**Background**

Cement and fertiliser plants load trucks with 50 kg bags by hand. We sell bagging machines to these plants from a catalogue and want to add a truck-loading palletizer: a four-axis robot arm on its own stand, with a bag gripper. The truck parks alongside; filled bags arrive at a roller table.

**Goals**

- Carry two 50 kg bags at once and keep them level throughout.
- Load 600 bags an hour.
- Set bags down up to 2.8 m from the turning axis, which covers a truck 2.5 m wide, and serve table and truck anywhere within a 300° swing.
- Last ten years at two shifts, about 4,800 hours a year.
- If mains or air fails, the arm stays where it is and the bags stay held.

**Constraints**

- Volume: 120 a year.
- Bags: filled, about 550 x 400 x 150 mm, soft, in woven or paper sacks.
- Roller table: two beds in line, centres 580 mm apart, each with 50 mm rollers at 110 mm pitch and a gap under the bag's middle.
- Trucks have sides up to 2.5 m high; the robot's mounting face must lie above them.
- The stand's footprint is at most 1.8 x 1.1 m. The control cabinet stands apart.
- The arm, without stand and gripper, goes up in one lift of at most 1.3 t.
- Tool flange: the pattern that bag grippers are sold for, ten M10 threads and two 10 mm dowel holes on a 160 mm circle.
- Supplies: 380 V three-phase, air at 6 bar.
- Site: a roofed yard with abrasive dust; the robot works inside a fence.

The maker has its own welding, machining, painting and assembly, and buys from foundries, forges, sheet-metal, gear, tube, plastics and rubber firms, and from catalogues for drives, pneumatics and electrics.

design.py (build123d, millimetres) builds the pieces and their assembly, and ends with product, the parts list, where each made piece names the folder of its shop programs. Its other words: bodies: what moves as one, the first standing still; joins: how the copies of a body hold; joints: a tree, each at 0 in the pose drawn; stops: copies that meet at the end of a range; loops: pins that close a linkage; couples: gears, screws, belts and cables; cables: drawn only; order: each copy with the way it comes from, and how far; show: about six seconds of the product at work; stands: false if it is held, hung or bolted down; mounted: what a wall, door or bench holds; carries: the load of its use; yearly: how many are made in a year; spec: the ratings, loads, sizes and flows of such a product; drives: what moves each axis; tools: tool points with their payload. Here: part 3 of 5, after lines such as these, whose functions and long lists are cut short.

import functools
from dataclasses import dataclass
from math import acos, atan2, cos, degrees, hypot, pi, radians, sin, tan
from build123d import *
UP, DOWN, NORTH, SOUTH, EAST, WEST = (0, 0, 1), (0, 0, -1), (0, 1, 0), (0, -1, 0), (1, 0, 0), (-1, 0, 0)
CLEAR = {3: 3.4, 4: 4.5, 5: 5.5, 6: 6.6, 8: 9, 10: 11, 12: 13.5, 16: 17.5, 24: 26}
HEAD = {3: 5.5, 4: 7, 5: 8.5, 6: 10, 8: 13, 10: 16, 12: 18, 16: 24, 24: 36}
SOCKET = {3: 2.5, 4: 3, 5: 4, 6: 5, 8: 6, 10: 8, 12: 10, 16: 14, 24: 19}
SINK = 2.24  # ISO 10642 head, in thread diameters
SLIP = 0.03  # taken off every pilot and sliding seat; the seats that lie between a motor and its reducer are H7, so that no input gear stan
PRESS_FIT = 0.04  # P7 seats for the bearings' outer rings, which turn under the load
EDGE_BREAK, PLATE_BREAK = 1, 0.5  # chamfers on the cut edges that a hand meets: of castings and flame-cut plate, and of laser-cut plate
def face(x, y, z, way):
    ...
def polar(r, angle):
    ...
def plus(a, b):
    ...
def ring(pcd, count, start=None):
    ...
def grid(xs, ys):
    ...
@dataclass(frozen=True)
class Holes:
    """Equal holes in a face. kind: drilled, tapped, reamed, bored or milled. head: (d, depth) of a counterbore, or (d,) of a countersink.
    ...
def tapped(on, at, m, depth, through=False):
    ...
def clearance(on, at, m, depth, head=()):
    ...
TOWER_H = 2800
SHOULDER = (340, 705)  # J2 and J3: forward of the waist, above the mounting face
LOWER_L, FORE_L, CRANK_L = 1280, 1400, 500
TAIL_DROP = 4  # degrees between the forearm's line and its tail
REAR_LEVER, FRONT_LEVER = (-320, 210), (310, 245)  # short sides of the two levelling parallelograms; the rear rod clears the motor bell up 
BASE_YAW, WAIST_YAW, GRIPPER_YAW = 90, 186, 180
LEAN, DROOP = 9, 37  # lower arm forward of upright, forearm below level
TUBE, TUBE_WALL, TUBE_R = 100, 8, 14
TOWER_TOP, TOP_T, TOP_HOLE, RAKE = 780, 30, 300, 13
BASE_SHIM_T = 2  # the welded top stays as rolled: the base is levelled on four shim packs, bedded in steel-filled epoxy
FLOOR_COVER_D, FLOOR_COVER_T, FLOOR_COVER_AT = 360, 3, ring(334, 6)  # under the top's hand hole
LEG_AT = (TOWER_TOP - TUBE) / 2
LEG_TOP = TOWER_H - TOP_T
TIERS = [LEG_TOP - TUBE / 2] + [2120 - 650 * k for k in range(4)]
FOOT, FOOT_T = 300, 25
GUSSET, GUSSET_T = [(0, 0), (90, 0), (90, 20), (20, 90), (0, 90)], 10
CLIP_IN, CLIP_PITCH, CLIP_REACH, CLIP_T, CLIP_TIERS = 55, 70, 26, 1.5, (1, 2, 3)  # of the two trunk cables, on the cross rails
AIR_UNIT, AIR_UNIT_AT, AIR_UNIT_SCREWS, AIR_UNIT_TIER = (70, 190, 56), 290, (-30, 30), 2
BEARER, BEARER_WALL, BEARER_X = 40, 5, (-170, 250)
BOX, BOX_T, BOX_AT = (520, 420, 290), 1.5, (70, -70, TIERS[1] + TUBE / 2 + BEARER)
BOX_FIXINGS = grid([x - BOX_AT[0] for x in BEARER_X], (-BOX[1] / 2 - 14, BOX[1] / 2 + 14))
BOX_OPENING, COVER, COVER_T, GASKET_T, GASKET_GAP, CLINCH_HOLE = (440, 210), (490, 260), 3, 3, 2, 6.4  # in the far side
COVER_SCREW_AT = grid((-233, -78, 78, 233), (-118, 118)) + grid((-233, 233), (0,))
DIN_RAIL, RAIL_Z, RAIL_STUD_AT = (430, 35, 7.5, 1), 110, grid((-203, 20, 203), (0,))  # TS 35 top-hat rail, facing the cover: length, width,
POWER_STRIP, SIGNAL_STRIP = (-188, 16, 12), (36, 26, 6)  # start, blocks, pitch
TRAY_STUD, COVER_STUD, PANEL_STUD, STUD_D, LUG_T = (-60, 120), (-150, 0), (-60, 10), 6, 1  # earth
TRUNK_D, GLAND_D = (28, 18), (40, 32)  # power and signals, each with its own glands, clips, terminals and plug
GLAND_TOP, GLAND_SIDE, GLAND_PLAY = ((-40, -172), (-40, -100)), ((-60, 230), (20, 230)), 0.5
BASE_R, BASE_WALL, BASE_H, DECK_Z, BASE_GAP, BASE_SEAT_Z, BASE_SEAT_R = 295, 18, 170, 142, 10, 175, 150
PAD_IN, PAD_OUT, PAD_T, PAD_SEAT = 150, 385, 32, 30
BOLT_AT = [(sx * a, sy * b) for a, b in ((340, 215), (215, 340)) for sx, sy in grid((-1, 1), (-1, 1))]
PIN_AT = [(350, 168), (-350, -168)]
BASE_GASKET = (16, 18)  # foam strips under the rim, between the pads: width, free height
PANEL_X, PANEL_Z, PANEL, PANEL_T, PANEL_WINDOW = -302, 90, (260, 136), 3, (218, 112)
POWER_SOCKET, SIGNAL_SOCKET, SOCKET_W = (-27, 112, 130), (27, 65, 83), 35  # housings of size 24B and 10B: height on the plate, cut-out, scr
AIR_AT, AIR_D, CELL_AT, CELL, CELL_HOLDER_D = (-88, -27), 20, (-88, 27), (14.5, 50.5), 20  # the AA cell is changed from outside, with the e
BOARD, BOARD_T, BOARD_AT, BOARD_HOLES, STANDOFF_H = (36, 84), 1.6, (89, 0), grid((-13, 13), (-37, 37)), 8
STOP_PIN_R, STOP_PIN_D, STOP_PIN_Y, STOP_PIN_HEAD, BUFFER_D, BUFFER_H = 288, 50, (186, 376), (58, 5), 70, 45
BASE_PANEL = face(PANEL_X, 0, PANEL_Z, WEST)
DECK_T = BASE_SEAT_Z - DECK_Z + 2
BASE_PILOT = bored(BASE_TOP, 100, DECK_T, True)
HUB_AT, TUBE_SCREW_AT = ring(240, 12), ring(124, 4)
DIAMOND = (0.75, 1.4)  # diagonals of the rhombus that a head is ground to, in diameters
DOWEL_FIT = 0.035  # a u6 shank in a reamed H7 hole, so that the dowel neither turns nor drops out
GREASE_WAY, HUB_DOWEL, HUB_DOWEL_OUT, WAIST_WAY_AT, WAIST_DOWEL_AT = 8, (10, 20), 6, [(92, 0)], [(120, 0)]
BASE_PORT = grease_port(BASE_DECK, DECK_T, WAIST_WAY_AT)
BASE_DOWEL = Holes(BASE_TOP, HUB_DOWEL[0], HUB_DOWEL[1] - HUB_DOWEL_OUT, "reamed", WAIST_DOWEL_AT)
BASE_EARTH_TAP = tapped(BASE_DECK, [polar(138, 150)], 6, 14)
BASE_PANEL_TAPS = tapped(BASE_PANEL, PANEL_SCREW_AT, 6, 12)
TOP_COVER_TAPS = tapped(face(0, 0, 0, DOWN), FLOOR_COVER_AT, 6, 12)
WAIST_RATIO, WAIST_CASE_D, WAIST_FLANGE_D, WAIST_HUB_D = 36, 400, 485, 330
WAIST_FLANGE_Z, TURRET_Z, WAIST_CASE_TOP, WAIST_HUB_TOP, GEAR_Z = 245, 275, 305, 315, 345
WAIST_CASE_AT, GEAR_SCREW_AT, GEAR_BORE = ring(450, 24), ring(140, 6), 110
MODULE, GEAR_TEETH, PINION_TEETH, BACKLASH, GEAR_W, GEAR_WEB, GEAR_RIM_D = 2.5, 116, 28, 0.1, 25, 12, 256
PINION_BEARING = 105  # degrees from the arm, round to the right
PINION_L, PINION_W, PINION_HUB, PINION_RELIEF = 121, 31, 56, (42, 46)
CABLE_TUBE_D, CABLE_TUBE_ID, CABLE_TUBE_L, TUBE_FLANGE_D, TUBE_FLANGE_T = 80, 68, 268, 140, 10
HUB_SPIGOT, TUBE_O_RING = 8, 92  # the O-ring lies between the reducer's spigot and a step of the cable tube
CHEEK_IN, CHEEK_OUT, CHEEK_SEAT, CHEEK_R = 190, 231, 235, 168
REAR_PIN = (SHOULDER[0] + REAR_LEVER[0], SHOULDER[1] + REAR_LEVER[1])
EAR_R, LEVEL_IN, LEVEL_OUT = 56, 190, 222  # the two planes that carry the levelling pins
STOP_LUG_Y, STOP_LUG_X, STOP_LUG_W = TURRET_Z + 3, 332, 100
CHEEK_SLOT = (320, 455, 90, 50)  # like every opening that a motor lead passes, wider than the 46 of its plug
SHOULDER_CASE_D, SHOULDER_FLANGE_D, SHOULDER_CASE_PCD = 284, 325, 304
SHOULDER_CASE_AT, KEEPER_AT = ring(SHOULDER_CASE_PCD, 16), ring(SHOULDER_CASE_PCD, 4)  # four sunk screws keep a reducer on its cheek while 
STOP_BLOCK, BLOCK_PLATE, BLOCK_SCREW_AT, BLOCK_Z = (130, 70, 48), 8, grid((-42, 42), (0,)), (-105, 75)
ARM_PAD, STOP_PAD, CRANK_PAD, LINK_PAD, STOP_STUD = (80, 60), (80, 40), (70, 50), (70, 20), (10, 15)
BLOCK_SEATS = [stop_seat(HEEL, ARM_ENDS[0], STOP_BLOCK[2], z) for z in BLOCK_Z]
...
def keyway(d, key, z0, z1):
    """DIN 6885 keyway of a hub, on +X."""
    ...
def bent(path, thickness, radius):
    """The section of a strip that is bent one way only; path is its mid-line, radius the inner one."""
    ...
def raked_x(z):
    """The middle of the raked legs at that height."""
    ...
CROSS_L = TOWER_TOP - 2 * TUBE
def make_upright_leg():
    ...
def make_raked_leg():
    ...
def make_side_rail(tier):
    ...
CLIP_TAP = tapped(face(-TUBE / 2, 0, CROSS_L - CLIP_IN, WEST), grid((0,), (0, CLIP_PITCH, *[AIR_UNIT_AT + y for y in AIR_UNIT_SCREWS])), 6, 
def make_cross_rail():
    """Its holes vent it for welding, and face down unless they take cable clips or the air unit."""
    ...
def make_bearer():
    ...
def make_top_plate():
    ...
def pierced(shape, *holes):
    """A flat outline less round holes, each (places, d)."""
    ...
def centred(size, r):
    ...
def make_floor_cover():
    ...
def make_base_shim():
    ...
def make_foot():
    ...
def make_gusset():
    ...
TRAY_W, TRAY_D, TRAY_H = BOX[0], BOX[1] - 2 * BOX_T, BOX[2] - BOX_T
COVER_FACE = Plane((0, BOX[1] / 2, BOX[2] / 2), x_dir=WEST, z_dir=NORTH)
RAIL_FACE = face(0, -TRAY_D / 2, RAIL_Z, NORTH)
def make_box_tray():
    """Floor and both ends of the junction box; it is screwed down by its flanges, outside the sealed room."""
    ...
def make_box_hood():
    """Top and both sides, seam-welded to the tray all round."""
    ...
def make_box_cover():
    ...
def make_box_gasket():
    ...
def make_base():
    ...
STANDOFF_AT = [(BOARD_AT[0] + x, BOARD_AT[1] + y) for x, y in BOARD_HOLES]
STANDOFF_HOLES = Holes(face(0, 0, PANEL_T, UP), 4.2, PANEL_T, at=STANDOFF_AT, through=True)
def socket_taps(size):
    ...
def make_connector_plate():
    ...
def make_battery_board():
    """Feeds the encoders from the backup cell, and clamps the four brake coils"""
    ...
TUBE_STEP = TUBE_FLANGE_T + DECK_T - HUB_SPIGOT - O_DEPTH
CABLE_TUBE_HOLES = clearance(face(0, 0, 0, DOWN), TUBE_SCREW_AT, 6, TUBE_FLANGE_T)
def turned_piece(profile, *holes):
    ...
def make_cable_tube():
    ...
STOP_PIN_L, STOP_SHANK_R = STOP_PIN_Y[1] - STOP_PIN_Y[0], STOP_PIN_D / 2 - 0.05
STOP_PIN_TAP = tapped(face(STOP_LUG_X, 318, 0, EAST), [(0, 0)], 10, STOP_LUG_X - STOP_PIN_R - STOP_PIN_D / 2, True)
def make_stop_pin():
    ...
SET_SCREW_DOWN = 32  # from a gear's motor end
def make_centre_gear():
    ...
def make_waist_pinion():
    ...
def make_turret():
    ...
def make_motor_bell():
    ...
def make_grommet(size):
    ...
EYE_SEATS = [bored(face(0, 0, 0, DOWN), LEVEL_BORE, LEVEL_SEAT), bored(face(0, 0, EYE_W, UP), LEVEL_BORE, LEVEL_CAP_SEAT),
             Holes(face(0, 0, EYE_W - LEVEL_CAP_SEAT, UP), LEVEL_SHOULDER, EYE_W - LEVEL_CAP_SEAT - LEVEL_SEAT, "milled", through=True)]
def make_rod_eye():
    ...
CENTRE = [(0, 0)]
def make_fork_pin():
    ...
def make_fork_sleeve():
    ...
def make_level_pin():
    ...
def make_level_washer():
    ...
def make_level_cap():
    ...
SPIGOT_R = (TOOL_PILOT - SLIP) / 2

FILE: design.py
def beam_section():
    """40 x 80 profile with six slots and a hollow middle."""
    mouth, lip, wide, deep = SLOT
    half = [(mouth / 2, 1), (mouth / 2, -lip), (wide / 2, -lip), (wide / 2, -lip - 2), (mouth / 2, -lip - deep)]
    slot = outline(half + [(-x, y) for x, y in reversed(half)])
    w, h = BEAM[1] / 2, BEAM[2] / 2
    with BuildSketch() as sketch:
        RectangleRounded(*BEAM[1:], 4)
        for x, y, turn in ((0, h, 0), (0, -h, 180), (w, w, -90), (w, -w, -90), (-w, w, 90), (-w, -w, 90)):
            add(Pos(x, y) * Rot(0, 0, turn) * slot, mode=Mode.SUBTRACT)
        add(outline(BEAM_HOLLOW), mode=Mode.SUBTRACT)
        with Locations((0, w), (0, -w)):
            Circle(3.4, mode=Mode.SUBTRACT)
    return sketch.sketch


def make_beam():
    with BuildPart() as part:
        extrude(Plane.YZ * beam_section(), BEAM[0] / 2, both=True)
        drill(BEAM_DOWELS)
    return part.part


def make_hanger():
    with BuildPart() as part:
        extrude(outline(HANGER), HANGER_T)
        chamfer(part.faces().filter_by(Axis.Z).edges(), PLATE_BREAK)
        drill(*HANGER_HOLES, HANGER_BEAM_HOLES, HANGER_DOWELS, *HANGER_LEG_HOLES)
    return part.part


def side_plate_outline():
    with BuildSketch() as sketch:
        with Locations((0, SIDE_TOP - SIDE_PLATE[1] / 2)):
            RectangleRounded(*SIDE_PLATE, 6)
        with Locations(*SIDE_WINDOW_AT):
            RectangleRounded(*SIDE_WINDOW, 6, mode=Mode.SUBTRACT)
    return sketch.sketch


def make_side_plate():
    with BuildPart() as part:
        extrude(side_plate_outline(), SIDE_T)
        chamfer(part.faces().filter_by(Axis.Z).edges(), PLATE_BREAK)
        drill(SIDE_SCREWS)
    return part.part


JAW_SHAFT = [(0, -SHAFT_L / 2), ((SHAFT_D - SLIP) / 2, -SHAFT_L / 2, 1), ((SHAFT_D - SLIP) / 2, SHAFT_L / 2, 1), (0, SHAFT_L / 2)]


def make_jaw_shaft():
    with BuildPart() as part:
        add(Rot(0, 90, -150) * turned(JAW_SHAFT))
        with Locations(*[(x, 0, SHAFT_FLAT) for x in TINE_X]):
            Box(TINE_SLOT, SHAFT_D, 5, align=(Align.CENTER, Align.CENTER, Align.MIN), mode=Mode.SUBTRACT)
        for x in KEY_X:
            extrude(Plane.XY.offset(SHAFT_D / 2 - KEY[3]) * oval(x, 0, KEY[2], KEY[0]), KEY[1], mode=Mode.SUBTRACT)
        drill(SHAFT_TAPS)
    return part.part


def lever_outline():
    with BuildSketch() as sketch:
        Circle(LEVER_HUB_R)
        with Locations(LEVER_PIN):
            Circle(LEVER_EYE_R)
        reach = hypot(*LEVER_PIN)
        way, spread = degrees(atan2(LEVER_PIN[1], LEVER_PIN[0])), degrees(acos((LEVER_HUB_R - LEVER_EYE_R) / reach))
        hub = [polar(LEVER_HUB_R, way + s * spread) for s in (1, -1)]
        eye = [tuple(a + b for a, b in zip(LEVER_PIN, polar(LEVER_EYE_R, way + s * spread))) for s in (-1, 1)]
        Polygon(*hub, *eye, align=None)
    return sketch.sketch


def make_jaw_lever():
    with BuildPart() as part:
        extrude(lever_outline(), LEVER_T)
        drill(*LEVER_HOLES, LEVER_TAP)
        add(keyway(SHAFT_D, KEY, 0, LEVER_T), mode=Mode.SUBTRACT)
    return part.part


def make_tine():
    """Lies as cut: the short leg on z = 0 with its hole at the origin, the long leg bent up."""
    with BuildPart() as part:
        extrude(Plane.XZ * bent([(-TINE_UP, TINE_T / 2), (TINE_DROP - TINE_T / 2, TINE_T / 2), (TINE_DROP - TINE_T / 2, TINE_REACH + 1)], TINE_T, TINE_R), TINE_BLADE, both=True)
        extrude(Plane.YZ * outline(TINE_HALF + [(-y, *rest) for y, *rest in reversed(TINE_HALF)]), 2 * TINE_DROP, both=True, mode=Mode.INTERSECT)
        drill(clearance(face(0, 0, TINE_T, UP), CENTRE, TINE_SCREW, TINE_T))
    return part.part


def make_press_plate():
    y, (run, rise) = PRESS_PLATE[1] / 2, polar(*PRESS_LIP)
    with BuildPart() as part:
        extrude(Plane.YZ * bent([(y + run, PRESS_T / 2 + rise), (y, PRESS_T / 2), (-y, PRESS_T / 2), (-y - run, PRESS_T / 2 + rise)], PRESS_T, PRESS_R), PRESS_PLATE[0] / 2, both=True)
        drill(clearance(face(PRESS_X, 0, PRESS_T, UP), PRESS_SCREW_AT, 6, PRESS_T))
    return part.part


def press_pad_outline():
    return pierced(centred((PRESS_PLATE[0] - 4, PRESS_PLATE[1] - 8), 8), ([(PRESS_X + x, y) for x, y in PRESS_SCREW_AT], 14))


def make_press_pad():
    with BuildPart() as part:
        extrude(press_pad_outline(), PRESS_PAD_T)
    return part.part


def screw_of(m, length, head, socket, top):
    with BuildPart() as part:
        add(turned([(0, -length), (m / 2, -length, min(0.6, m / 8)), *head, (0, top)]))
        with BuildSketch(Plane.XY.offset(top)):
            RegularPolygon(socket / 2, 6, major_radius=False)
        extrude(amount=-0.55 * socket, mode=Mode.SUBTRACT)
    return part.part


@functools.cache
def cap_screw(m, length):
    return screw_of(m, length, [(m / 2, 0), (HEAD[m] / 2, 0), (HEAD[m] / 2, m, m / 12)], SOCKET[m], m)


@functools.cache
def sunk_screw(m, length):
    return screw_of(m, length, [(m / 2, m / 2 - SINK * m / 2), (SINK * m / 2, 0)], 0.65 * m, 0)


@functools.cache
def button_screw(m, length):
    return screw_of(m, length, [(m / 2, 0), (0.9 * m, 0), (0.9 * m, 0.1 * m), (0.75 * m, 0.35 * m), (0.42 * m, 0.55 * m)], 0.6 * m, 0.55 * m)


@functools.cache
def set_screw(m, length):
    return screw_of(m, length, [(m / 2, 0)], m / 2, 0)


def hexagon(flats, z0, z1, bore=0):
    with BuildPart() as part:
        with BuildSketch(Plane.XY.offset(z0)):
            RegularPolygon(flats / 2, 6, major_radius=False)
            if bore:
                Circle(bore / 2, mode=Mode.SUBTRACT)
        extrude(amount=z1 - z0)
    return part.part


def joined(*shapes, less=(), holes=()):
    with BuildPart() as part:
        add(list(shapes))
        if less:
            add(list(less), mode=Mode.SUBTRACT)
        if holes:
            drill(*holes)
    return part.part


def block(x, y, z0, z1, r=0, at=(0, 0)):
    with BuildPart() as part:
        with BuildSketch(Plane.XY.offset(z0)), Locations(at):
            RectangleRounded(x, y, r) if r else Rectangle(x, y)
        extrude(amount=z1 - z0)
    return part.part


def dowel(d, length):
    return turned([(0, 0), (d / 2, 0, d / 10), (d / 2, length, d / 10), (0, length)])


def diamond_pin(d, length, head, fit=DOWEL_FIT):
    """Its head slides, and is relieved along X, which points at the spigot or the other pin, so that it only clocks the piece. A shank with play is set in retaining compound."""
    x, y = (d * diagonal / 2 for diagonal in DIAMOND)
    with BuildPart() as part:
        add(dowel(d + fit, length))
        with BuildSketch(Plane.XY.offset(length - head)):
            Circle(d)
            Polygon((x, 0), (0, y), (-x, 0), (0, -y), align=None, mode=Mode.SUBTRACT)
        extrude(amount=head, mode=Mode.SUBTRACT)
        if fit > 0:
            add(sleeve(d - SLIP, 2 * d, length - head, length), mode=Mode.SUBTRACT)
    return part.part


def flanged_bush(bore, size):
    return joined(sleeve(bore + 0.02, size[0], -HANGER_T, 0), sleeve(bore + 0.02, size[1], 0, BUSH_FLANGE))


def lock_nut():
    return joined(hexagon(10, 0, 5.2, 6), sleeve(6, 9.4, 5.2, 7))


def stud():
    return turned([(0, 0), (STUD_D / 2, 0), (STUD_D / 2, 12, 0.6), (0, 12)])


def base_gasket():
    """Drawn at its free height; rim and top plate squeeze it by a third."""
    width, height = BASE_GASKET
    with BuildPart() as part:
        add(Pos(0, 0, (BASE_GAP - BASE_SHIM_T) / 2) * sleeve(2 * (BASE_R - 1 - width), 2 * (BASE_R - 1), -height / 2, height / 2))
        add(block(2 * PAD_IN, BASE_R, -BASE_H, BASE_H, at=(0, BASE_R)), mode=Mode.INTERSECT)
    return part.part


LUG_END = (20, 0, 2.5)


def earth_lug():
    return joined(sleeve(0, 12, 0, LUG_T), block(14, 5, 0, LUG_T, at=(7, 0)), block(9, 5, 0, 5, at=(LUG_END[0] - 4.5, 0)), less=[sleeve(0, 6.4, 0, LUG_T)])


def clip_centre(d):
    return CLIP_REACH, d / 2 + CLIP_T


def cable_clip(d):
    loop = Pos(0, *clip_centre(d)) * Rot(0, 90, 0)
    return joined(block(20, CLIP_REACH + 9, 0, 2 * CLIP_T, at=(0, (CLIP_REACH - 9) / 2)), loop * sleeve(0, d + 2 * CLIP_T - 0.2, -10, 10),
                  less=[loop * sleeve(0, d, -10, 10), sleeve(0, CLEAR[6], 0, 2 * CLIP_T)])


BLOCK_HOLES = clearance(face(0, 0, STOP_BLOCK[2], UP), BLOCK_SCREW_AT, 10, STOP_BLOCK[2], (18, STOP_BLOCK[2] - BLOCK_PLATE))
AIR_UNIT_HOLES = clearance(face(0, 0, AIR_UNIT[2], UP), grid((0,), AIR_UNIT_SCREWS), 6, AIR_UNIT[2])
DUMP_COIL = (-AIR_UNIT[0] / 2 - 40, 62, AIR_UNIT[2] / 2)


def harness_clamp(leads=ARM_LEADS):
    return lead_clamp({HARNESS_Z: leads}, LANE_PITCH, HARNESS_CLAMP[2], 6)


def lead_clamp(tiers, pitch, height, m):
    """tiers: the leads' diameters at each height above the seat."""
    count = max(map(len, tiers.values()))
    return joined(block(HARNESS_CLAMP[0], (count + 2) * pitch, 0, height, 3), holes=[clearance(face(0, 0, height, UP), clamp_screws(count, pitch), m, height)],
                  less=[Pos(0, y, z) * Rot(0, 90, 0) * sleeve(0, d, -20, 20) for z, leads in tiers.items() for y, d in zip(lanes(count, pitch), leads)])


def stop_pad(size):
    return joined(sleeve(0, size[0], 0, size[1]), sleeve(0, STOP_STUD[0], -STOP_STUD[1], 0))


def shim(size):
    return sleeve(size[0], size[1] - 0.2, 0, SHIM_T)


def air_unit():
    """X is up. In the air's way: lockable shut-off valve, filter regulator, dump valve."""
    def standing(y, d, x0, x1):
        return Pos(0, y, AIR_UNIT[2] / 2) * Rot(0, 90, 0) * turned([(0, x0), (d / 2, x0, 4), (d / 2, x1, 4), (0, x1)])
    return joined(block(*AIR_UNIT[:2], 0, AIR_UNIT[2], 4), standing(-62, 40, 0, 62), standing(0, 44, -135, 90), standing(DUMP_COIL[1], 44, DUMP_COIL[0], 0), holes=[AIR_UNIT_HOLES])


CELL_TOP, HOLDER_END = 14, -44


def cell_holder():
    r, bore = CELL_HOLDER_D / 2, CELL[0] / 2 + 0.2
    return turned([(0, HOLDER_END), (r - 1, HOLDER_END), (r - 1, -12), (r, -12), (r, 0), (r + 4, 0), (r + 4, 3), (r, 3), (r, 11), (bore, 11), (bore, CELL_TOP - CELL[1]), (0, CELL_TOP - CELL[1])])


def cell_cap():
    r = CELL_HOLDER_D / 2
    return turned([(r, 3), (r + 3, 3), (r + 3, CELL_TOP + 4, 1), (0, CELL_TOP + 4), (0, CELL_TOP), (r, CELL_TOP)])


CLAMP_WAYS = [(y, HOSE_CLAMP[2] / 2) for y in (10, -10)]


def hose_clamp():
    return joined(block(*HOSE_CLAMP[:2], 0, HOSE_CLAMP[2], 2), holes=[clearance(face(0, 0, HOSE_CLAMP[2], UP), CENTRE, 6, HOSE_CLAMP[2])],
                  less=[Pos(0, *at) * Rot(0, 90, 0) * sleeve(0, d, -20, 20) for at, d in zip(CLAMP_WAYS, ARM_LEADS[2:])])


def o_ring(bore):
    with BuildPart() as part:
        Torus((bore + O_CORD) / 2, O_CORD / 2)
    return part.part


def flat_key(key):
    with BuildPart() as part:
        extrude(oval(0, 0, key[2], key[0]), key[1])
    return part.part


def race(bearing):
    """The conical line between a tapered bearing's cup and its cone and rollers."""
    d, outside, width = bearing
    return (outside / 2 - 0.4 * (outside - d) / 2, 0), (outside / 2 - 1.8, 0.78 * width)


def cup(bearing):
    (r0, _), (r1, z1) = race(bearing)
    return turned([(r0, 0), (bearing[1] / 2, 0, 1), (bearing[1] / 2, z1), (r1, z1)])


def cone(bearing):
    (r0, _), (r1, z1) = race(bearing)
    r = bearing[0] / 2
    return turned([(r, 0, 0.5), (r0 - 0.04, 0), (r1 - 0.04, z1), (r1 - 0.04, z1 + 2), (r + 5, z1 + 2), (r + 5, bearing[2]), (r, bearing[2], 0.5)])


def lip_seal(size):
    r, outside, width = size[0] / 2, size[1] / 2, size[2]
    return turned([(outside - 2, 0), (outside, 0, 0.5), (outside, width), (r + 0.5, width), (r, width - 3), (r, 1.5), (r + 3, 1.5), (r + 3, width - 2), (outside - 2, width - 2)])


def servo_rooms(s):
    """Ends of the stator's room, and the brake's seat."""
    return s.bearing[2] + 6, s.body - 60 - s.bearing[2], s.body - 54


def plug_faces(s):
    return face(s.square / 2 - 4 + SOCKET_L, 0, s.body - 30, EAST), face(s.cap_d / 2 + SOCKET_L, 0, (s.body + s.length) / 2 - 3, EAST)


def servo_frame(s):
    front, rear, brake = servo_rooms(s)
    with BuildPart() as part:
        with BuildSketch():
            Rectangle(s.square, s.square)
            Circle(s.pcd / 2 + 1.4 * s.screw, mode=Mode.INTERSECT)
        extrude(amount=s.flange)
        with BuildSketch() as body:
            Rectangle(s.square - 8, s.square - 8)
            Rectangle(*[s.pcd - HEAD[s.screw] - 8] * 2, 45, mode=Mode.INTERSECT)
            fillet(body.vertices(), s.square / 12)
        extrude(amount=s.body)
        add([sleeve(0, s.spigot - SLIP, -4, 0), plug_faces(s)[0].location * sleeve(0, POWER_PLUG[0], -SOCKET_L - 1, 0)])
        add([sleeve(0, s.bearing[0] + 1, -4, s.body), sleeve(0, s.bearing[1], 2, brake - 4), sleeve(0, s.square - 28, front, rear), sleeve(0, s.cap_d - 8, brake, s.body)], mode=Mode.SUBTRACT)
        drill(clearance(face(0, 0, s.flange, UP), ring(s.pcd, 4), s.screw, s.flange))
    return part.part


def servo_stator(s):
    front, rear, _ = servo_rooms(s)
    r, out = s.rotor_d / 2 + 0.8, s.square / 2 - 14
    return turned([(r + 4, front + 4, 4), (out - 6, front + 4, 4), (out - 6, front + 20), (out, front + 20), (out, rear - 20), (out - 6, rear - 20), (out - 6, rear - 4, 4),
                   (r + 4, rear - 4, 4), (r + 4, rear - 20), (r, rear - 20), (r, front + 20), (r + 4, front + 20)])


def key_seat(s):
    return Plane((s.shaft / 2 - s.key[3], 0, -s.shaft_l / 2 - 4), x_dir=UP, z_dir=EAST).location


def servo_rotor(s):
    front, rear, brake = servo_rooms(s)
    r, disc = s.bearing[0] / 2 - 0.02, s.cap_d / 2 - 14
    shaft = turned([(0, -s.shaft_l), (s.shaft / 2, -s.shaft_l, 1), (s.shaft / 2, -7), (r, -7), (r, front - 4), (r + 4, front - 4), (r + 4, front + 20), (s.rotor_d / 2, front + 20),
                    (s.rotor_d / 2, rear - 20), (r + 4, rear - 20), (r + 4, rear + 2), (r, rear + 2), (r, brake + 10), (disc, brake + 10), (disc, brake + 15), (10, brake + 15),
                    (10, brake + 44), (4.5, brake + 44), (4.5, brake + 66), (0, brake + 66)])
    return joined(shaft, less=[key_seat(s) * flat_key(s.key)])


def servo_brake(s):
    brake, out = servo_rooms(s)[2], s.cap_d / 2 - 4
    return turned([(s.bearing[0] / 2 + 1, brake), (out, brake), (out, brake + 46), (11, brake + 46), (11, brake + 15.2), (out - 9, brake + 15.2), (out - 9, brake + 9.8), (s.bearing[0] / 2 + 1, brake + 9.8)])


def servo_encoder(s):
    z = servo_rooms(s)[2] + 46
    return turned([(4.6, z), (29, z), (29, z + 28, 2), (0, z + 28), (0, z + 21), (4.6, z + 21)])


def servo_cap(s):
    r = s.cap_d / 2
    shell = turned([(r - 4, s.body), (r + 6, s.body), (r + 6, s.body + 6), (r, s.body + 8), (r, s.length, 8), (0, s.length), (0, s.length - 4), (r - 4, s.length - 4, 6)])
    return joined(shell, plug_faces(s)[1].location * sleeve(0, ENCODER_PLUG[0], -SOCKET_L - 2, 0))


def plug(size):
    thread, d, length, _ = size
    return turned([(thread / 2, -PLUG_GRIP), (d / 2, -PLUG_GRIP, 1), (d / 2, 8, 1), (d / 2 - 3, 8), (d / 2 - 3, length - 22), (d / 2 - 6, length - PLUG_GRIP), (0, length - PLUG_GRIP), (0, 0), (thread / 2, 0)])


def input_gear_tap(s, d):
    return tapped(face(-d / 2, 0, -7 - SET_SCREW_DOWN, WEST), CENTRE, s.set_screw, (d - s.shaft) / 2, True)


def input_gear(s, d, pinion, length):
    """Sold with its reducer; in the motor's frame."""
    blank = turned([(s.shaft / 2, -7, 1), (d / 2, -7, 1), (d / 2, -s.shaft_l - 7, 3), (pinion / 2, -s.shaft_l - 7), (pinion / 2, -length, 1), (0, -length), (0, -s.shaft_l - 1), (s.shaft / 2, -s.shaft_l - 1)])
    return joined(blank, less=[keyway(s.shaft, s.key, -s.shaft_l, -7)], holes=[input_gear_tap(s, d)])


def reducer_case(bore, pilot, flange, z0, flange_z, z1, groove_z, *holes):
    r = (pilot - SLIP) / 2
    body = turned([(bore / 2, z0), (r, z0, 1), (r, flange_z[0]), (flange / 2, flange_z[0], 1), (flange / 2, flange_z[1], 1), (r, flange_z[1]), (r, z1, 1), (bore / 2, z1)])
    return joined(body, less=[sleeve(pilot - 2 * O_DEPTH, pilot + 2, groove_z - O_GROOVE / 2, groove_z + O_GROOVE / 2)], holes=holes)


WAIST_CASE_HOLES = clearance(face(0, 0, WAIST_FLANGE_Z, DOWN), WAIST_CASE_AT, 12, TURRET_Z - WAIST_FLANGE_Z)
WAIST_HUB_TAPS = tapped(face(0, 0, BASE_SEAT_Z, DOWN), HUB_AT, 16, 29)
WAIST_INPUT_TAPS = tapped(face(0, 0, GEAR_Z, UP), GEAR_SCREW_AT, 10, 17)
SHOULDER_CASE_HOLES = clearance(face(0, 0, SHOULDER_FLANGE_T, UP), SHOULDER_CASE_AT, 12, SHOULDER_FLANGE_T)
KEEPER_HOLES = clearance(SHOULDER_CASE_HOLES.face, KEEPER_AT, 8, SHOULDER_FLANGE_T, (14, 9))
CARRIER_HOLES = clearance(face(0, 0, CARRIER_END, UP), CARRIER_AT, 16, CARRIER_END + CHEEK_SEAT - HUB_FACE, (26, CARRIER_END - CARRIER_SEAT))
WRIST_CASE_HOLES = clearance(face(0, 0, WRIST_FLANGE_T, UP), WRIST_CASE_AT, 8, WRIST_FLANGE_T)
WRIST_OUTPUT_TAPS = tapped(face(0, 0, WRIST_OUTPUT_END, UP), WRIST_OUTPUT_AT, 10, 19)
WAIST_GROOVE_Z, SHOULDER_GROOVE_Z, WRIST_GROOVE_Z = TURRET_Z + 15, SHOULDER_FLANGE_T + 6, -11
SHOULDER_INPUT, WRIST_INPUT = (56, 30, 130), (36, 22, 188)  # sleeve, pinion, length


def output_ways(on, way_at, dowel_at, length, d=GREASE_WAY):
    return Holes(on, d, length, at=way_at, through=True), Holes(on, HUB_DOWEL[0] + SLIP, HUB_DOWEL_OUT + 2, "reamed", dowel_at)

def waist_hub():
    z, spigot = BASE_SEAT_Z, (BASE_PILOT.d - SLIP) / 2
    return turned_piece([(42, z - HUB_SPIGOT), (spigot, z - HUB_SPIGOT, 1), (spigot, z), (WAIST_HUB_D / 2, z, 2), (WAIST_HUB_D / 2, WAIST_HUB_TOP, 2), (65.05, WAIST_HUB_TOP), (65.05, z + 60.1),
                         (75.05, z + 60.1), (75.05, z + 40), (42, z + 40)], WAIST_HUB_TAPS, *output_ways(WAIST_HUB_TAPS.face, WAIST_WAY_AT, WAIST_DOWEL_AT, WAIST_HUB_TOP - z))


def waist_input():
    z, spigot = BASE_SEAT_Z + 40.05, (GEAR_BORE - SLIP) / 2
    return turned_piece([(44, z), (75, z), (75, z + 20), (65, z + 20), (65, WAIST_HUB_TOP + 2), (85, WAIST_HUB_TOP + 2), (85, GEAR_Z, 1), (spigot, GEAR_Z), (spigot, GEAR_Z + 10, 1), (44, GEAR_Z + 10)], WAIST_INPUT_TAPS)


def shoulder_carrier():
    z, spigot = HUB_FACE - CHEEK_SEAT, (HUB_PILOT - SLIP) / 2
    return turned_piece([(0, z - CARRIER_SPIGOT), (spigot, z - CARRIER_SPIGOT, 1), (spigot, z), (CARRIER_D / 2, z, 2), (CARRIER_D / 2, CARRIER_END, 2), (32, CARRIER_END), (32, 14),
                         (15.5, 14), (15.5, -30), (0, -30)], CARRIER_HOLES, *output_ways(face(0, 0, z, DOWN), CARRIER_WAY_AT, CARRIER_DOWEL_AT, CARRIER_END - z))


def wrist_output():
    return turned_piece([(11.5, -28), (WRIST_OUTPUT_D / 2, -28, 2), (WRIST_OUTPUT_D / 2, WRIST_OUTPUT_END, 1), (SPIGOT_R, WRIST_OUTPUT_END), (SPIGOT_R, WRIST_OUTPUT_END + 6, 1),
                         (0, WRIST_OUTPUT_END + 6), (0, 12), (11.5, 12)], WRIST_OUTPUT_TAPS,
                        *output_ways(WRIST_OUTPUT_TAPS.face, [polar(*TOOL_WAY)], OUTPUT_DOWEL_AT, WRIST_OUTPUT_END + 28, TOOL_WAY_D))


HOOD_Z, HOOD_OUT, HOOD_GLAND = 28, 84, 20


def harness_socket(size):
    y, cut, screws = size
    return joined(block(screws + 10, 43, 0, 9, 4, (0, y)), block(cut + 8, 43, 0, HOOD_Z, 4, (0, y)), block(cut - 1, SOCKET_W - 1, -14, 0, 3, (0, y)), holes=[socket_taps(size)])


def harness_plug(size, d):
    y, cut, _ = size
    return joined(block(cut + 8, 43, HOOD_Z, HOOD_OUT, 8, (0, y)), Pos(0, y) * hexagon(d + 3, HOOD_OUT, HOOD_OUT + HOOD_GLAND))


def gland(d, bore):
    return joined(hexagon(d + 6, 0, 7), turned([(0, -12), (d / 2, -12), (d / 2, 7), (d / 2 + 2, 7), (d / 2 + 2, 26, 5), (0, 26)]), less=[sleeve(0, bore, -12, 26)])


RAIL_HOLES = clearance(face(0, 0, DIN_RAIL[3], UP), RAIL_STUD_AT, STUD_D, DIN_RAIL[3])


def terminal_rail():
    length, width, height, t = DIN_RAIL
    half = [(13.5, 0), (13.5, height - t), (width / 2, height - t), (width / 2, height), (13.5 - t, height), (13.5 - t, t)]
    with BuildPart() as part:
        extrude(Plane.YZ * outline(half + [(-y, z) for y, z in reversed(half)]), length / 2, both=True)
        drill(RAIL_HOLES)
    return part.part


def terminal_blocks(start, count, pitch):
    """Their feet hook under both flanges of the rail."""
    _, width, height, t = DIN_RAIL
    half = [(width / 2, height), (width / 2, height - t), (15, height - t), (15, 3), (26, 3), (26, 38), (12, 50)]
    with BuildPart() as part:
        extrude(Plane.YZ.offset(start) * outline(half + [(-y, z) for y, z in reversed(half)]), count * pitch, dir=EAST)
        add([block(1, 60, 30, 50, at=(start + pitch * k, 0)) for k in range(1, count)], mode=Mode.SUBTRACT)
    return part.part


def tube_plug():
    with BuildPart() as part:
        for half, r, height in ((BEARER / 2, 1.5 * BEARER_WALL, 3), (BEARER / 2 - BEARER_WALL + PRESS_FIT / 2, BEARER_WALL / 2, -16)):
            extrude(panel(-half, half, -half, half, r), height, dir=UP)
    return part.part


def beam_cap():
    with BuildPart() as part:
        extrude(centred(BEAM[1:], 4), BEAM_CAP_T, dir=UP)
        fillet(part.edges().group_by(Axis.Z)[-1], BEAM_CAP_T / 2)
        with BuildSketch():
            add(outline(BEAM_HOLLOW))
            offset(amount=PRESS_FIT / 2, kind=Kind.INTERSECTION)
        extrude(amount=BEAM_CAP_PLUG, dir=DOWN)
        chamfer(part.edges().group_by(Axis.Z)[0], 1)
    return part.part


def slot_nut():
    mouth, lip, wide, deep = SLOT
    half = [(mouth / 2 - 0.2, -1.5), (mouth / 2 - 0.2, -lip), (wide / 2 - 0.3, -lip), (wide / 2 - 0.3, -lip - 1.8), (mouth / 2 + 1, -lip - deep + 1.4)]
    with BuildPart() as part:
        extrude(Plane.YZ * outline(half + [(-y, z) for y, z in reversed(half)]), 11, both=True)
        drill(SLOT_NUT_TAP)
    return part.part


SLOT_NUT_TAP = tapped(face(0, 0, -1.5, UP), CENTRE, 8, 9.1, True)
JAW_REACH = SHAFT_AT[1] + LEVER_PIN[1] - TRUNNION_Z
JAW_PORTS = (JAW_BARREL[1] + 14, JAW_BARREL[2] - 14)
PISTON, SWITCH_AT, CHECK_VALVE_H, TRUNNION_BLOCK = (-20, 12), (28, 51), 26, (2 * HANGER_X - 4, 106)


def jaw_barrel():
    side, front, rear = JAW_BARREL
    pins = Rot(0, 90, 0) * sleeve(0, TRUNNION_D - SLIP, -TRUNNION_BLOCK[0] / 2 - TRUNNION_D, TRUNNION_BLOCK[0] / 2 + TRUNNION_D)
    ports = [face(0, side / 2, z, NORTH).location * hexagon(17, 0, CHECK_VALVE_H) for z in JAW_PORTS]
    switches = [block(8, 12, PISTON[0] + z, PISTON[1] + z, at=(SWITCH_AT[0], SWITCH_AT[1] - 2)) for z in (0, JAW_STROKE)]  # shut and open
    end_lock = face(-28, side / 2, JAW_PORTS[0], NORTH).location * sleeve(0, 20, 0, 18)
    return joined(block(side - 5, side - 5, front, rear, 8), block(side, side, front, front + 30, 5), block(side, side, rear - 30, rear, 5), block(*TRUNNION_BLOCK, -17, 17, 5),
                  sleeve(0, 45, front - 30, front), pins, *ports, *switches, end_lock,
                  less=[sleeve(0, JAW_BORE, PISTON[0], PISTON[1] + JAW_STROKE), sleeve(0, JAW_ROD + 0.1, front - 30, 0)])


def jaw_rod():
    eye = Pos(0, 0, JAW_REACH) * Rot(0, 90, 0)
    return joined(sleeve(0, JAW_BORE - 0.1, *PISTON), sleeve(0, JAW_ROD, JAW_REACH + 18, PISTON[0]), hexagon(30, JAW_REACH + 58, JAW_REACH + 86), eye * sleeve(0, 50, -12.5, 12.5),
                  eye * sleeve(0, 28, 0.3 - LEVER_X, LEVER_X - 0.3), less=[eye * sleeve(0, LEVER_PIN_D + 0.05, -LEVER_X, LEVER_X)])


PRESS_TAPS = tapped(face(-PRESS_BODY[0] / 2, 0, -PRESS_Z, WEST), [(y, -z) for y, z in PRESS_AT], 8, 12)
PRESS_HEAD_TAPS = tapped(face(0, 0, -2 - PRESS_HEAD, DOWN), PRESS_SCREW_AT, 6, PRESS_HEAD, True)
GUIDES, PRESS_ROD, PRESS_SWITCH, PRESS_PORTS = (-48, 48), 20, (PRESS_BODY[0] / 2 + 3, -30), (14, -14)


def press_body():
    return joined(block(*PRESS_BODY[:2], 0, PRESS_BODY[2], 2), block(8, 8, PRESS_BODY[2] - 30, PRESS_BODY[2], at=PRESS_SWITCH),
                  *[Pos(0, y) * hexagon(17, PRESS_BODY[2], PRESS_BODY[2] + CHECK_VALVE_H) for y in PRESS_PORTS], holes=[PRESS_TAPS],
                  less=[sleeve(0, PRESS_BORE, 15, 35 + PRESS_STROKE), sleeve(0, PRESS_ROD + 0.1, 0, 15), *[Pos(0, y) * sleeve(0, PRESS_ROD + 0.1, 0, PRESS_BODY[2]) for y in GUIDES]])


def press_slide():
    return joined(block(54, PRESS_BODY[1] - 2, -2 - PRESS_HEAD, -2, 3), sleeve(0, PRESS_ROD, -2, 15 + PRESS_STROKE), sleeve(0, PRESS_BORE - 0.1, 15 + PRESS_STROKE, 35 + PRESS_STROKE),
                  *[Pos(0, y) * sleeve(0, PRESS_ROD, -2, PRESS_BODY[2] - 2) for y in GUIDES], holes=[PRESS_HEAD_TAPS])


VALVE_HOLES = clearance(face(0, 0, VALVE[2], UP), VALVE_AT, 5, VALVE[2])
PHOTOCELL_TAP = tapped(face(0, 0, 0, DOWN), CENTRE, 8, 12)


def valve_island():
    return joined(block(*VALVE[:2], 0, VALVE[2], 4), *[block(60, 18, VALVE[2], VALVE[2] + 16, 2, (0, y)) for y in (-20, 0, 20)], holes=[VALVE_HOLES])


def photocell():
    return joined(block(20, 36, 0, 30, 3, (0, -6)), holes=[PHOTOCELL_TAP])


# ================================================================ where everything stands
def link(at, angle):
    return SIDE * Pos(*at) * Rot(0, 0, angle)


def on(frame, holes, lift=0):
    """A place over each of the holes of a piece that stands in that frame."""
    return [frame * place for place in holes.places(lift)]


def each(frames, holes, lift=0):
    return [place for frame in frames for place in on(frame, holes, lift)]


def seats(pairs, lift=0):
    """Places at the bottom of bored seats."""
    return [on(frame, bore, lift - bore.depth)[0] for frame, bore in pairs]


FLIP = Rot(180, 0, 0)
BASE = Pos(0, 0, TOWER_H + BASE_SHIM_T) * Rot(0, 0, BASE_YAW)
WAIST = Pos(0, 0, TOWER_H + BASE_SHIM_T) * Rot(0, 0, WAIST_YAW)
SIDE = WAIST * Rot(90, 0, 0)
ELBOW = plus(SHOULDER, polar(LOWER_L, 90 - LEAN))
WRIST_AT = plus(ELBOW, polar(FORE_L, -DROOP))
CRANK_ANGLE = 180 + TAIL_DROP - DROOP
LOWER, CRANK, FORE = link(SHOULDER, 90 - LEAN), link(SHOULDER, CRANK_ANGLE), link(ELBOW, -DROOP)
DRIVE = link(plus(SHOULDER, polar(CRANK_L, CRANK_ANGLE)), 90 - LEAN)
TRI, WRIST = link(ELBOW, 0), link(WRIST_AT, 0)
REAR_ROD, FRONT_ROD = link(REAR_PIN, 90 - LEAN), link(plus(ELBOW, FRONT_LEVER), -DROOP)
GRIP = Pos((WRIST * WRIST_FOOT.location * Pos(0, 0, WRIST_OUTPUT_END + TOOL_T + SPACER_L + MOUNT_T)).position) * Rot(0, 0, GRIPPER_YAW)
TOOL = GRIP * Pos(0, 0, MOUNT_T + SPACER_L + TOOL_T) * FLIP
SPACER_PLACE = TOOL * Pos(0, 0, TOOL_T)

LEG_YS = (-LEG_AT, LEG_AT)
FEET = [Pos(x, y, 0) for x in (LEG_AT, raked_x(FOOT_T)) for y in LEG_YS]
BOX_PLACE = Pos(*BOX_AT)
TOP_PLACE = BASE * Pos(0, 0, -BASE_SHIM_T - TOP_T)
GLANDS, SIGNAL_GLANDS = ([BOX_PLACE * face(*top, BOX[2], UP).location, BOX_PLACE * face(-TRAY_W / 2, *side, WEST).location] for top, side in zip(GLAND_TOP, GLAND_SIDE))
RAIL_PLACE, COVER_PLACE = BOX_PLACE * RAIL_FACE.location, BOX_PLACE * COVER_FACE.offset(GASKET_GAP).location
HOOD_SCREWS = [COVER_PLACE * Pos(x, y, COVER_T) for x, y in COVER_SCREW_AT]
PANEL_PLACE = BASE * BASE_PANEL.location * Rot(0, 0, 180)
TUBE_PLACE = BASE * Pos(0, 0, DECK_Z - 2 - TUBE_FLANGE_T)
GEAR_PLACE = WAIST * Rot(0, 0, -PINION_BEARING)
GUIDE_PLACE, STOP_PIN_PLACE = SIDE * GUIDE_TAPS.face.location, WAIST * Pos(STOP_PIN_R, 0, STOP_PIN_Y[1])
PADS, BLOCKS = ([SIDE * seat.location for seat in faces] for faces in (STOP_SEATS, BLOCK_SEATS))
CRANK_PAD_PLACE, LINK_PAD_PLACE = CRANK * FOLDED_SEAT.location, FORE * SPREAD_SEAT.location
CELL_PLACE = PANEL_PLACE * Pos(*CELL_AT, PANEL_T)
STUDS = [BOX_PLACE * Pos(*TRAY_STUD), COVER_PLACE * Pos(*COVER_STUD, COVER_T) * FLIP, PANEL_PLACE * Pos(*PANEL_STUD, PANEL_T) * FLIP]
EARTHS = [stud * Pos(0, 0, sheet) * Rot(0, 0, turn) for stud, sheet, turn in zip(STUDS, (BOX_T, COVER_T, PANEL_T), (-90, 0, -90))] + [on(BASE, BASE_EARTH_TAP)[0] * Rot(0, 0, 180)]


def cross_rail_place(tier, raked):
    z, tilt = TIERS[tier], RAKE * (raked and tier > 0)
    x = raked_x(z if tier else LEG_TOP) if raked else LEG_AT
    return Pos(x, CROSS_L / 2, z) * Rot(0, tilt, 0) * Plane((0, 0, 0), x_dir=WEST if raked and tier in CLIP_TIERS else UP, z_dir=SOUTH).location


CLIPS, SIGNAL_CLIPS = ([on(cross_rail_place(tier, True), CLIP_TAP)[k] * Rot(0, 0, 180) for tier in CLIP_TIERS] for k in (0, 1))
AIR_PLACE = CLIPS[CLIP_TIERS.index(AIR_UNIT_TIER)] * Pos(0, -AIR_UNIT_AT)

CHEEKS = [SIDE * LEFT_SEAT.location, SIDE * RIGHT_SEAT.location]
CARRIERS = [LOWER * face(0, 0, -CHEEK_SEAT, DOWN).location, CRANK * face(0, 0, CHEEK_SEAT, UP).location]
BELLS = [cheek * Pos(0, 0, SHOULDER_FLANGE_T) * Rot(0, 0, side * (90 + BELL_CLOCK)) for cheek, side in zip(CHEEKS, (1, -1))]
BIG_MOTORS = [SIDE * TURRET_PAD.location * Rot(0, 0, -90)] + [bell * BELL_PAD.location for bell in BELLS]
BIG_ROTORS = [BIG_MOTORS[0] * Rot(0, 0, 270 - PINION_BEARING + 180 / PINION_TEETH)] + BIG_MOTORS[1:]
PINION_PLACE = BIG_ROTORS[0] * Pos(0, 0, -7 - PINION_L)
SMALL_MOTOR, WRIST_CASE = WRIST * WRIST_PAD.location * Rot(0, 0, -90), WRIST * WRIST_FOOT.location
STUB_PLACE = LOWER * LOWER_STUB[0].face.location
GREASE_PORTS = [(SIDE, TURRET_PORTS), *[(bell, [BELL_PORTS]) for bell in BELLS], (WRIST, WRIST_PORTS), (BASE, [BASE_PORT]), (LOWER, LOWER_WAYS[:1]), (CRANK, CRANK_WAYS[:1]), (TOOL, TOOL_WAYS[:1])]
PLUGS = [place for frame, ports in GREASE_PORTS for port in ports for place in on(frame, port, -3)]
HUB_DOWELS = [*seats([(BASE, BASE_DOWEL), (LOWER, LOWER_WAYS[2]), (CRANK, CRANK_WAYS[2])]), TOOL * Pos(*OUTPUT_DOWEL_AT[0], HUB_DOWEL[1] - HUB_DOWEL_OUT) * FLIP]
CHEEK_WAYS = [SIDE * Pos(*CHEEK_SLOT[:2], side * (CHEEK_OUT - GROMMET_T)) for side in (-1, 1)]
ARM_WAY = LOWER * Pos(LOWER_CABLE_WAY[0], 97, LOWER_CABLE_WAY[1]) * Rot(0, 0, -9) * Rot(-90, 0, 0)
UPPER_WAY, ELBOW_WAY, WRIST_WAY = LOWER * Pos(*LOWER_OPENINGS[1][:2], 95), FORE * Pos(*FORE_OPENINGS[0][:2], 60), FORE * Pos(*FORE_OPENINGS[-1][:2], 49)
CLAMP_TAPS = list(zip((SIDE, SIDE, LOWER, LOWER, FORE), (*FLOOR_CLAMPS, *LOWER_CLAMPS, FORE_CLAMP)))
HARNESS_CLAMPS, BASE_CLAMP = [frame * taps.face.location for frame, taps in CLAMP_TAPS], BASE * BASE_CLAMP_TAPS.face.location
CLAMP_PLACE = on(WRIST, HOSE_CLAMP_TAP)[0]

# Fork pivots in the order: crank, tail, wrist
FORKS = [(DRIVE, DRIVE_ENDS[0]), (DRIVE, DRIVE_ENDS[1]), (FORE, FORE_WRIST)]
FORK_SEATS = [(frame, bore) for frame, bores in ((CRANK, CRANK_EYE), (FORE, FORE_TAIL), (WRIST, WRIST_LUG)) for bore in bores[:2]]
FORK_PINS, FORK_SLEEVES = ([frame * bores[k].face.location for frame, bores in FORKS] for k in (0, 1))
ELBOW_PIN, ELBOW_SLEEVE_PLACE = (LOWER * LOWER_ELBOW[k].face.location for k in (0, 1))
ELBOW_SEATS = [(FORE, FORE_ELBOW[0]), (FORE, FORE_ELBOW[1]), (TRI, TRIANGLE_HUB[0]), (TRI, TRIANGLE_HUB[1])]
ELBOW_CAP_PLACE = TRI * TRIANGLE_HUB[1].face.location
# Levelling pivots in the order: turret, triangle's rear, triangle's front, horn
LEVEL_PINS = [SIDE * EAR_FACE.location, TRI * TRIANGLE_REAR[0].face.location, TRI * TRIANGLE_FRONT[0].face.location, WRIST * HORN_SEAT[0].face.location]
EYE_Z = LEVEL_FLANGE + EYE_GAP
EYES = [REAR_ROD * Pos(0, 0, -LEVEL_OUT - EYE_Z) * FLIP, REAR_ROD * Pos(LOWER_L, 0, -LEVEL_OUT - EYE_Z) * Rot(0, 180, 0),
        FRONT_ROD * Pos(0, 0, EYE_Z - LEVEL_IN), FRONT_ROD * Pos(FORE_L, 0, -HORN_FACE - EYE_Z) * Rot(0, 180, 0)]
LEVEL_SEATS = [(eye, bore) for eye in EYES for bore in EYE_SEATS[:2]]
ROD_TUBES = [eye * Plane((ROD_TUBE_X, 0, EYE_W / 2), x_dir=NORTH, z_dir=EAST).location for eye in EYES[::2]]

BEAM_ENDS = [GRIP * face(side * BEAM[0] / 2, y, -BEAM[2] / 2, (side, 0, 0)).location for side, y in grid((-1, 1), (-BEAM_Y, BEAM_Y))]
SETS = [GRIP * Pos(x, 0, 0) for x in (SET_X, -SET_X)]
HANGERS = [s * Plane.YZ.offset(x).location for s in SETS for x in (-HANGER_X - HANGER_T, HANGER_X)]
HALVES = [s * Rot(0, 0, turn) for s in SETS for turn in (0, 180)]
JAWS = [half * Pos(0, *SHAFT_AT) for half in HALVES]
CYLINDERS = [half * Pos(0, *TRUNNION_AT) for half in HALVES]
SIDE_PLATES = [half * Plane.XZ.offset(-SIDE_Y).location for half in HALVES]
LEVERS = [jaw * Plane.YZ.offset(x - LEVER_T / 2).location for jaw in JAWS for x in KEY_X]
TINES = [jaw * Plane((x, SHAFT_FLAT + TINE_T, 0), x_dir=DOWN, z_dir=SOUTH).location for jaw in JAWS for x in TINE_X]
PRESSES = [s * Pos(PRESS_X, 0, PRESS_Z) for s in SETS]
PRESS_PLATES = [press * Pos(-PRESS_X, 0, -2 - PRESS_HEAD - PRESS_T) for press in PRESSES]
PHOTOCELLS = [hanger * Pos(*PHOTOCELL_AT, HANGER_T) for hanger in HANGERS[1::2]]
VALVE_PLACE = GRIP * Pos(VALVE_X, 0, MOUNT_T)


def facing_in(frames):
    """The inner faces of the two hangers, for a part that lies along X between them."""
    return [frame * face(side * HANGER_X, 0, 0, (-side, 0, 0)).location for frame in frames for side in (-1, 1)]


if __name__ == "__main__":
    upright_leg, raked_leg, cross_rail, foot, gusset, bearer = make_upright_leg(), make_raked_leg(), make_cross_rail(), make_foot(), make_gusset(), make_bearer()
    side_rails = [make_side_rail(tier) for tier in range(len(TIERS))]
    rail_places = [[Plane((LEG_AT - TUBE / 2, y, z), x_dir=UP, z_dir=WEST).location for y in LEG_YS] for z in TIERS]
    cross_places = [cross_rail_place(tier, raked) for tier in range(len(TIERS)) for raked in (False, True)]
    cheek_grommet, sunk = make_grommet(CHEEK_GROMMET), Pos(0, 0, -GROMMET_T / 2)
    motor_bell, rod_eye, level_pin, level_washer, level_cap = make_motor_bell(), make_rod_eye(), make_level_pin(), make_level_washer(), make_level_cap()
    fork_pin, fork_sleeve, base_shim, press_pad = make_fork_pin(), make_fork_sleeve(), make_base_shim(), make_press_pad()
    beam, hanger, side_plate, jaw_shaft, jaw_lever, tine, press_plate = make_beam(), make_hanger(), make_side_plate(), make_jaw_shaft(), make_jaw_lever(), make_tine(), make_press_plate()
    shoulder_case = reducer_case(CARRIER_D + 0.1, SHOULDER_CASE_D, SHOULDER_FLANGE_D, CHEEK_IN - CHEEK_SEAT, (0, SHOULDER_FLANGE_T), SHOULDER_CASE_END, SHOULDER_GROOVE_Z,
                                 SHOULDER_CASE_HOLES, KEEPER_HOLES)
    waist_case = reducer_case(WAIST_HUB_D + 0.1, WAIST_CASE_D, WAIST_FLANGE_D, BASE_SEAT_Z + 6, (WAIST_FLANGE_Z, TURRET_Z), WAIST_CASE_TOP, WAIST_GROOVE_Z, WAIST_CASE_HOLES)
    wrist_case = reducer_case(WRIST_OUTPUT_D + 0.1, WRIST_CASE_D, WRIST_FLANGE_D, -22, (0, WRIST_FLANGE_T), WRIST_OUTPUT_END - 6, WRIST_GROOVE_Z, WRIST_CASE_HOLES)

    def copies(places, piece):
        return [place * piece for place in places]

    def bearings(motors, s):
        return copies([motor * Pos(0, 0, z) for motor in motors for z in (2, servo_rooms(s)[1] + 2)], sleeve(*s.bearing[:2], 0, s.bearing[2]))

    def plugs(k):
        return [motor * plug_faces(s)[k].location for motor, s in zip(BIG_MOTORS + [SMALL_MOTOR], (BIG, BIG, BIG, SMALL))]

    assembly = Compound(children=[
        *copies([Pos(LEG_AT, y, FOOT_T) for y in LEG_YS], upright_leg),  # Upright leg
        *copies([Pos(raked_x(FOOT_T), y, FOOT_T) * Rot(0, RAKE, 0) for y in LEG_YS], raked_leg),  # Raked leg
        *copies(rail_places[0], side_rails[0]),  # Side rail A
        *copies(rail_places[1], side_rails[1]),  # Side rail B
        *copies(rail_places[2], side_rails[2]),  # Side rail C
        *copies(rail_places[3], side_rails[3]),  # Side rail D
        *copies(rail_places[4], side_rails[4]),  # Side rail E
        *copies(cross_places, cross_rail),  # Cross rail
        *copies(FEET, foot),  # Foot
        *copies([f * Rot(0, 0, turn) * Pos(TUBE / 2, GUSSET_T / 2, FOOT_T) * Rot(90, 0, 0) for f in FEET for turn in (90, -90)], gusset),  # Gusset
        TOP_PLACE * make_top_plate(),  # Top plate-1
        TOP_PLACE * Pos(0, 0, -FLOOR_COVER_T) * make_floor_cover(),  # Floor cover-1
        *copies(on(TOP_PLACE, TOP_COVER_TAPS, FLOOR_COVER_T), cap_screw(6, 12)),  # Floor cover screw
        *copies([BASE * Rot(0, 0, 90 * k) * Pos(0, 0, -BASE_SHIM_T) for k in range(4)], base_shim),  # Base shim
        *copies([BASE * Rot(0, 0, 90 * k) for k in range(4)], base_gasket()),  # Base gasket
        *copies([Plane((x, -TOWER_TOP / 2, BOX_AT[2] - BEARER / 2), x_dir=UP, z_dir=NORTH).location for x in BEARER_X], bearer),  # Bearer
        *copies([face(x, side * TOWER_TOP / 2, BOX_AT[2] - BEARER / 2, (0, side, 0)).location for x, side in grid(BEARER_X, (-1, 1))], tube_plug()),  # Tube plug
        BOX_PLACE * make_box_tray(),  # Box tray-1
        BOX_PLACE * make_box_hood(),  # Box hood-1
        COVER_PLACE * make_box_cover(),  # Box cover-1
        COVER_PLACE * Pos(0, 0, -GASKET_T) * make_box_gasket(),  # Box gasket-1
        *copies([place * Pos(0, 0, -COVER_T - GASKET_GAP - BOX_T) * FLIP for place in HOOD_SCREWS], joined(sleeve(5, CLINCH_HOLE, -0.9, 0), sleeve(5, 8.7, 0, 2))),  # Clinch nut
        *copies(HOOD_SCREWS, button_screw(5, 12)),  # Hood screw
        RAIL_PLACE * terminal_rail(),  # Terminal rail-1
        *copies(on(RAIL_PLACE, RAIL_HOLES, -DIN_RAIL[3] - BOX_T), stud()),  # Rail stud
        *copies(on(RAIL_PLACE, RAIL_HOLES), lock_nut()),  # Rail nut
        RAIL_PLACE * terminal_blocks(*POWER_STRIP),  # Terminal blocks-1
        RAIL_PLACE * terminal_blocks(*SIGNAL_STRIP),  # Signal terminals-1
        *copies([BOX_PLACE * Pos(x, y, BOX_T) for x, y in BOX_FIXINGS], cap_screw(5, 10)),  # Box screw
        *copies(GLANDS, gland(GLAND_D[0], TRUNK_D[0])),  # Gland
        *copies([place * Pos(0, 0, -BOX_T) for place in GLANDS], hexagon(GLAND_D[0] + 8, -6, 0, GLAND_D[0])),  # Gland nut
        *copies(SIGNAL_GLANDS, gland(GLAND_D[1], TRUNK_D[1])),  # Signal gland
        *copies([place * Pos(0, 0, -BOX_T) for place in SIGNAL_GLANDS], hexagon(GLAND_D[1] + 8, -6, 0, GLAND_D[1])),  # Signal gland nut
        *copies(STUDS, stud()),  # Earth stud
        *copies(EARTHS, earth_lug()),  # Earth lug
        *copies([place * Pos(0, 0, LUG_T) for place in EARTHS[:3]], lock_nut()),  # Earth nut
        EARTHS[3] * Pos(0, 0, LUG_T) * cap_screw(6, 10),  # Earth screw-1
        *copies(CLIPS, cable_clip(TRUNK_D[0])),  # Cable clip
        *copies(SIGNAL_CLIPS, cable_clip(TRUNK_D[1])),  # Signal clip
        *copies([place * Pos(0, 0, 2 * CLIP_T) for place in CLIPS + SIGNAL_CLIPS], cap_screw(6, 12)),  # Clip screw
        AIR_PLACE * air_unit(),  # Air unit-1
        *copies(on(AIR_PLACE, AIR_UNIT_HOLES), cap_screw(6, 65)),  # Air unit screw

        BASE * make_base(),  # Base-1
        BASE * Pos(*PIN_AT[0], -22) * dowel(16, 50),  # Base pin-1
        BASE * Pos(*PIN_AT[1], -22) * Rot(0, 0, degrees(atan2(*PIN_AT[0][::-1]))) * diamond_pin(16, 50, 28, -SLIP),  # Diamond pin-1
        *copies([BASE * Pos(x, y, PAD_SEAT) for x, y in BOLT_AT], sleeve(25, 44, 0, 4)),  # Base washer
        *copies([BASE * Pos(x, y, PAD_SEAT + 4) for x, y in BOLT_AT], joined(sleeve(0, 24, -65, 0), hexagon(36, 0, 15))),  # Base bolt
        PANEL_PLACE * make_connector_plate(),  # Connector plate-1
        *copies(on(BASE, BASE_PANEL_TAPS, PANEL_T), cap_screw(6, 12)),  # Plate screw
        PANEL_PLACE * Pos(0, 0, PANEL_T) * harness_socket(POWER_SOCKET),  # Harness socket-1
        PANEL_PLACE * Pos(0, 0, PANEL_T) * harness_plug(POWER_SOCKET, GLAND_D[0]),  # Harness plug-1
        PANEL_PLACE * Pos(0, 0, PANEL_T) * harness_socket(SIGNAL_SOCKET),  # Signal socket-1
        PANEL_PLACE * Pos(0, 0, PANEL_T) * harness_plug(SIGNAL_SOCKET, GLAND_D[1]),  # Signal plug-1
        *copies([place for size in (POWER_SOCKET, SIGNAL_SOCKET) for place in on(PANEL_PLACE, socket_taps(size))], cap_screw(4, 10)),  # Socket screw
        CELL_PLACE * cell_holder(),  # Cell holder-1
        CELL_PLACE * Pos(0, 0, -PANEL_T) * hexagon(CELL_HOLDER_D + 4, -5, 0, CELL_HOLDER_D),  # Cell holder nut-1
        CELL_PLACE * Pos(0, 0, CELL_TOP - CELL[1]) * sleeve(0, CELL[0], 0, CELL[1]),  # Backup cell-1
        CELL_PLACE * cell_cap(),  # Cell holder cap-1
        PANEL_PLACE * Pos(*AIR_AT, PANEL_T) * gland(AIR_D, 10),  # Air inlet-1
        PANEL_PLACE * Pos(*AIR_AT) * hexagon(AIR_D + 4, -6, 0, AIR_D),  # Air inlet nut-1
        *copies([PANEL_PLACE * Pos(x, y, PANEL_T) * FLIP for x, y in STANDOFF_AT], sleeve(3, STANDOFF_HOLES.d, 0, STANDOFF_H)),  # Standoff
        PANEL_PLACE * Pos(*BOARD_AT, PANEL_T - STANDOFF_H) * FLIP * make_battery_board(),  # Battery board-1
        *copies([PANEL_PLACE * Pos(x, y, PANEL_T - STANDOFF_H - BOARD_T) * FLIP for x, y in STANDOFF_AT], cap_screw(3, 6)),  # Board screw
        TUBE_PLACE * make_cable_tube(),  # Cable tube-1
        *copies(on(TUBE_PLACE, CABLE_TUBE_HOLES), cap_screw(6, 20)),  # Tube screw
        TUBE_PLACE * Pos(0, 0, TUBE_STEP + O_DEPTH / 2) * o_ring(TUBE_O_RING),  # Tube O-ring-1
        STOP_PIN_PLACE * make_stop_pin(),  # Stop pin-1
        STOP_PIN_PLACE * Pos(0, 0, -STOP_PIN_L) * turned([(STOP_PIN_D / 2, 0), (BUFFER_D / 2, 0, 3), (BUFFER_D / 2, BUFFER_H, 3), (STOP_PIN_D / 2, BUFFER_H, 1)]),  # Stop buffer-1
        on(SIDE, STOP_PIN_TAP, STOP_PIN_R + STOP_SHANK_R + 16 - STOP_LUG_X)[0] * set_screw(10, 16),  # Buffer screw-1
        *copies(HUB_DOWELS, diamond_pin(*HUB_DOWEL, HUB_DOWEL_OUT)),  # Hub dowel

        BASE * waist_hub(),  # Waist reducer hub-1
        WAIST * waist_case,  # Waist reducer case-1
        GEAR_PLACE * waist_input(),  # Waist reducer input-1
        WAIST * Pos(0, 0, WAIST_GROOVE_Z) * o_ring(WAIST_CASE_D - 5),  # Waist reducer O-ring-1
        *copies(on(BASE, WAIST_HUB_TAPS, DECK_T), cap_screw(16, 60)),  # Waist hub screw
        *copies(on(WAIST, WAIST_CASE_HOLES), cap_screw(12, 50)),  # Waist case screw
        GEAR_PLACE * Pos(0, 0, GEAR_Z) * make_centre_gear(),  # Centre gear-1
        *copies(on(GEAR_PLACE, WAIST_INPUT_TAPS, GEAR_WEB), cap_screw(10, 25)),  # Gear screw
        PINION_PLACE * make_waist_pinion(),  # Waist pinion-1
        SIDE * make_turret(),  # Turret-1
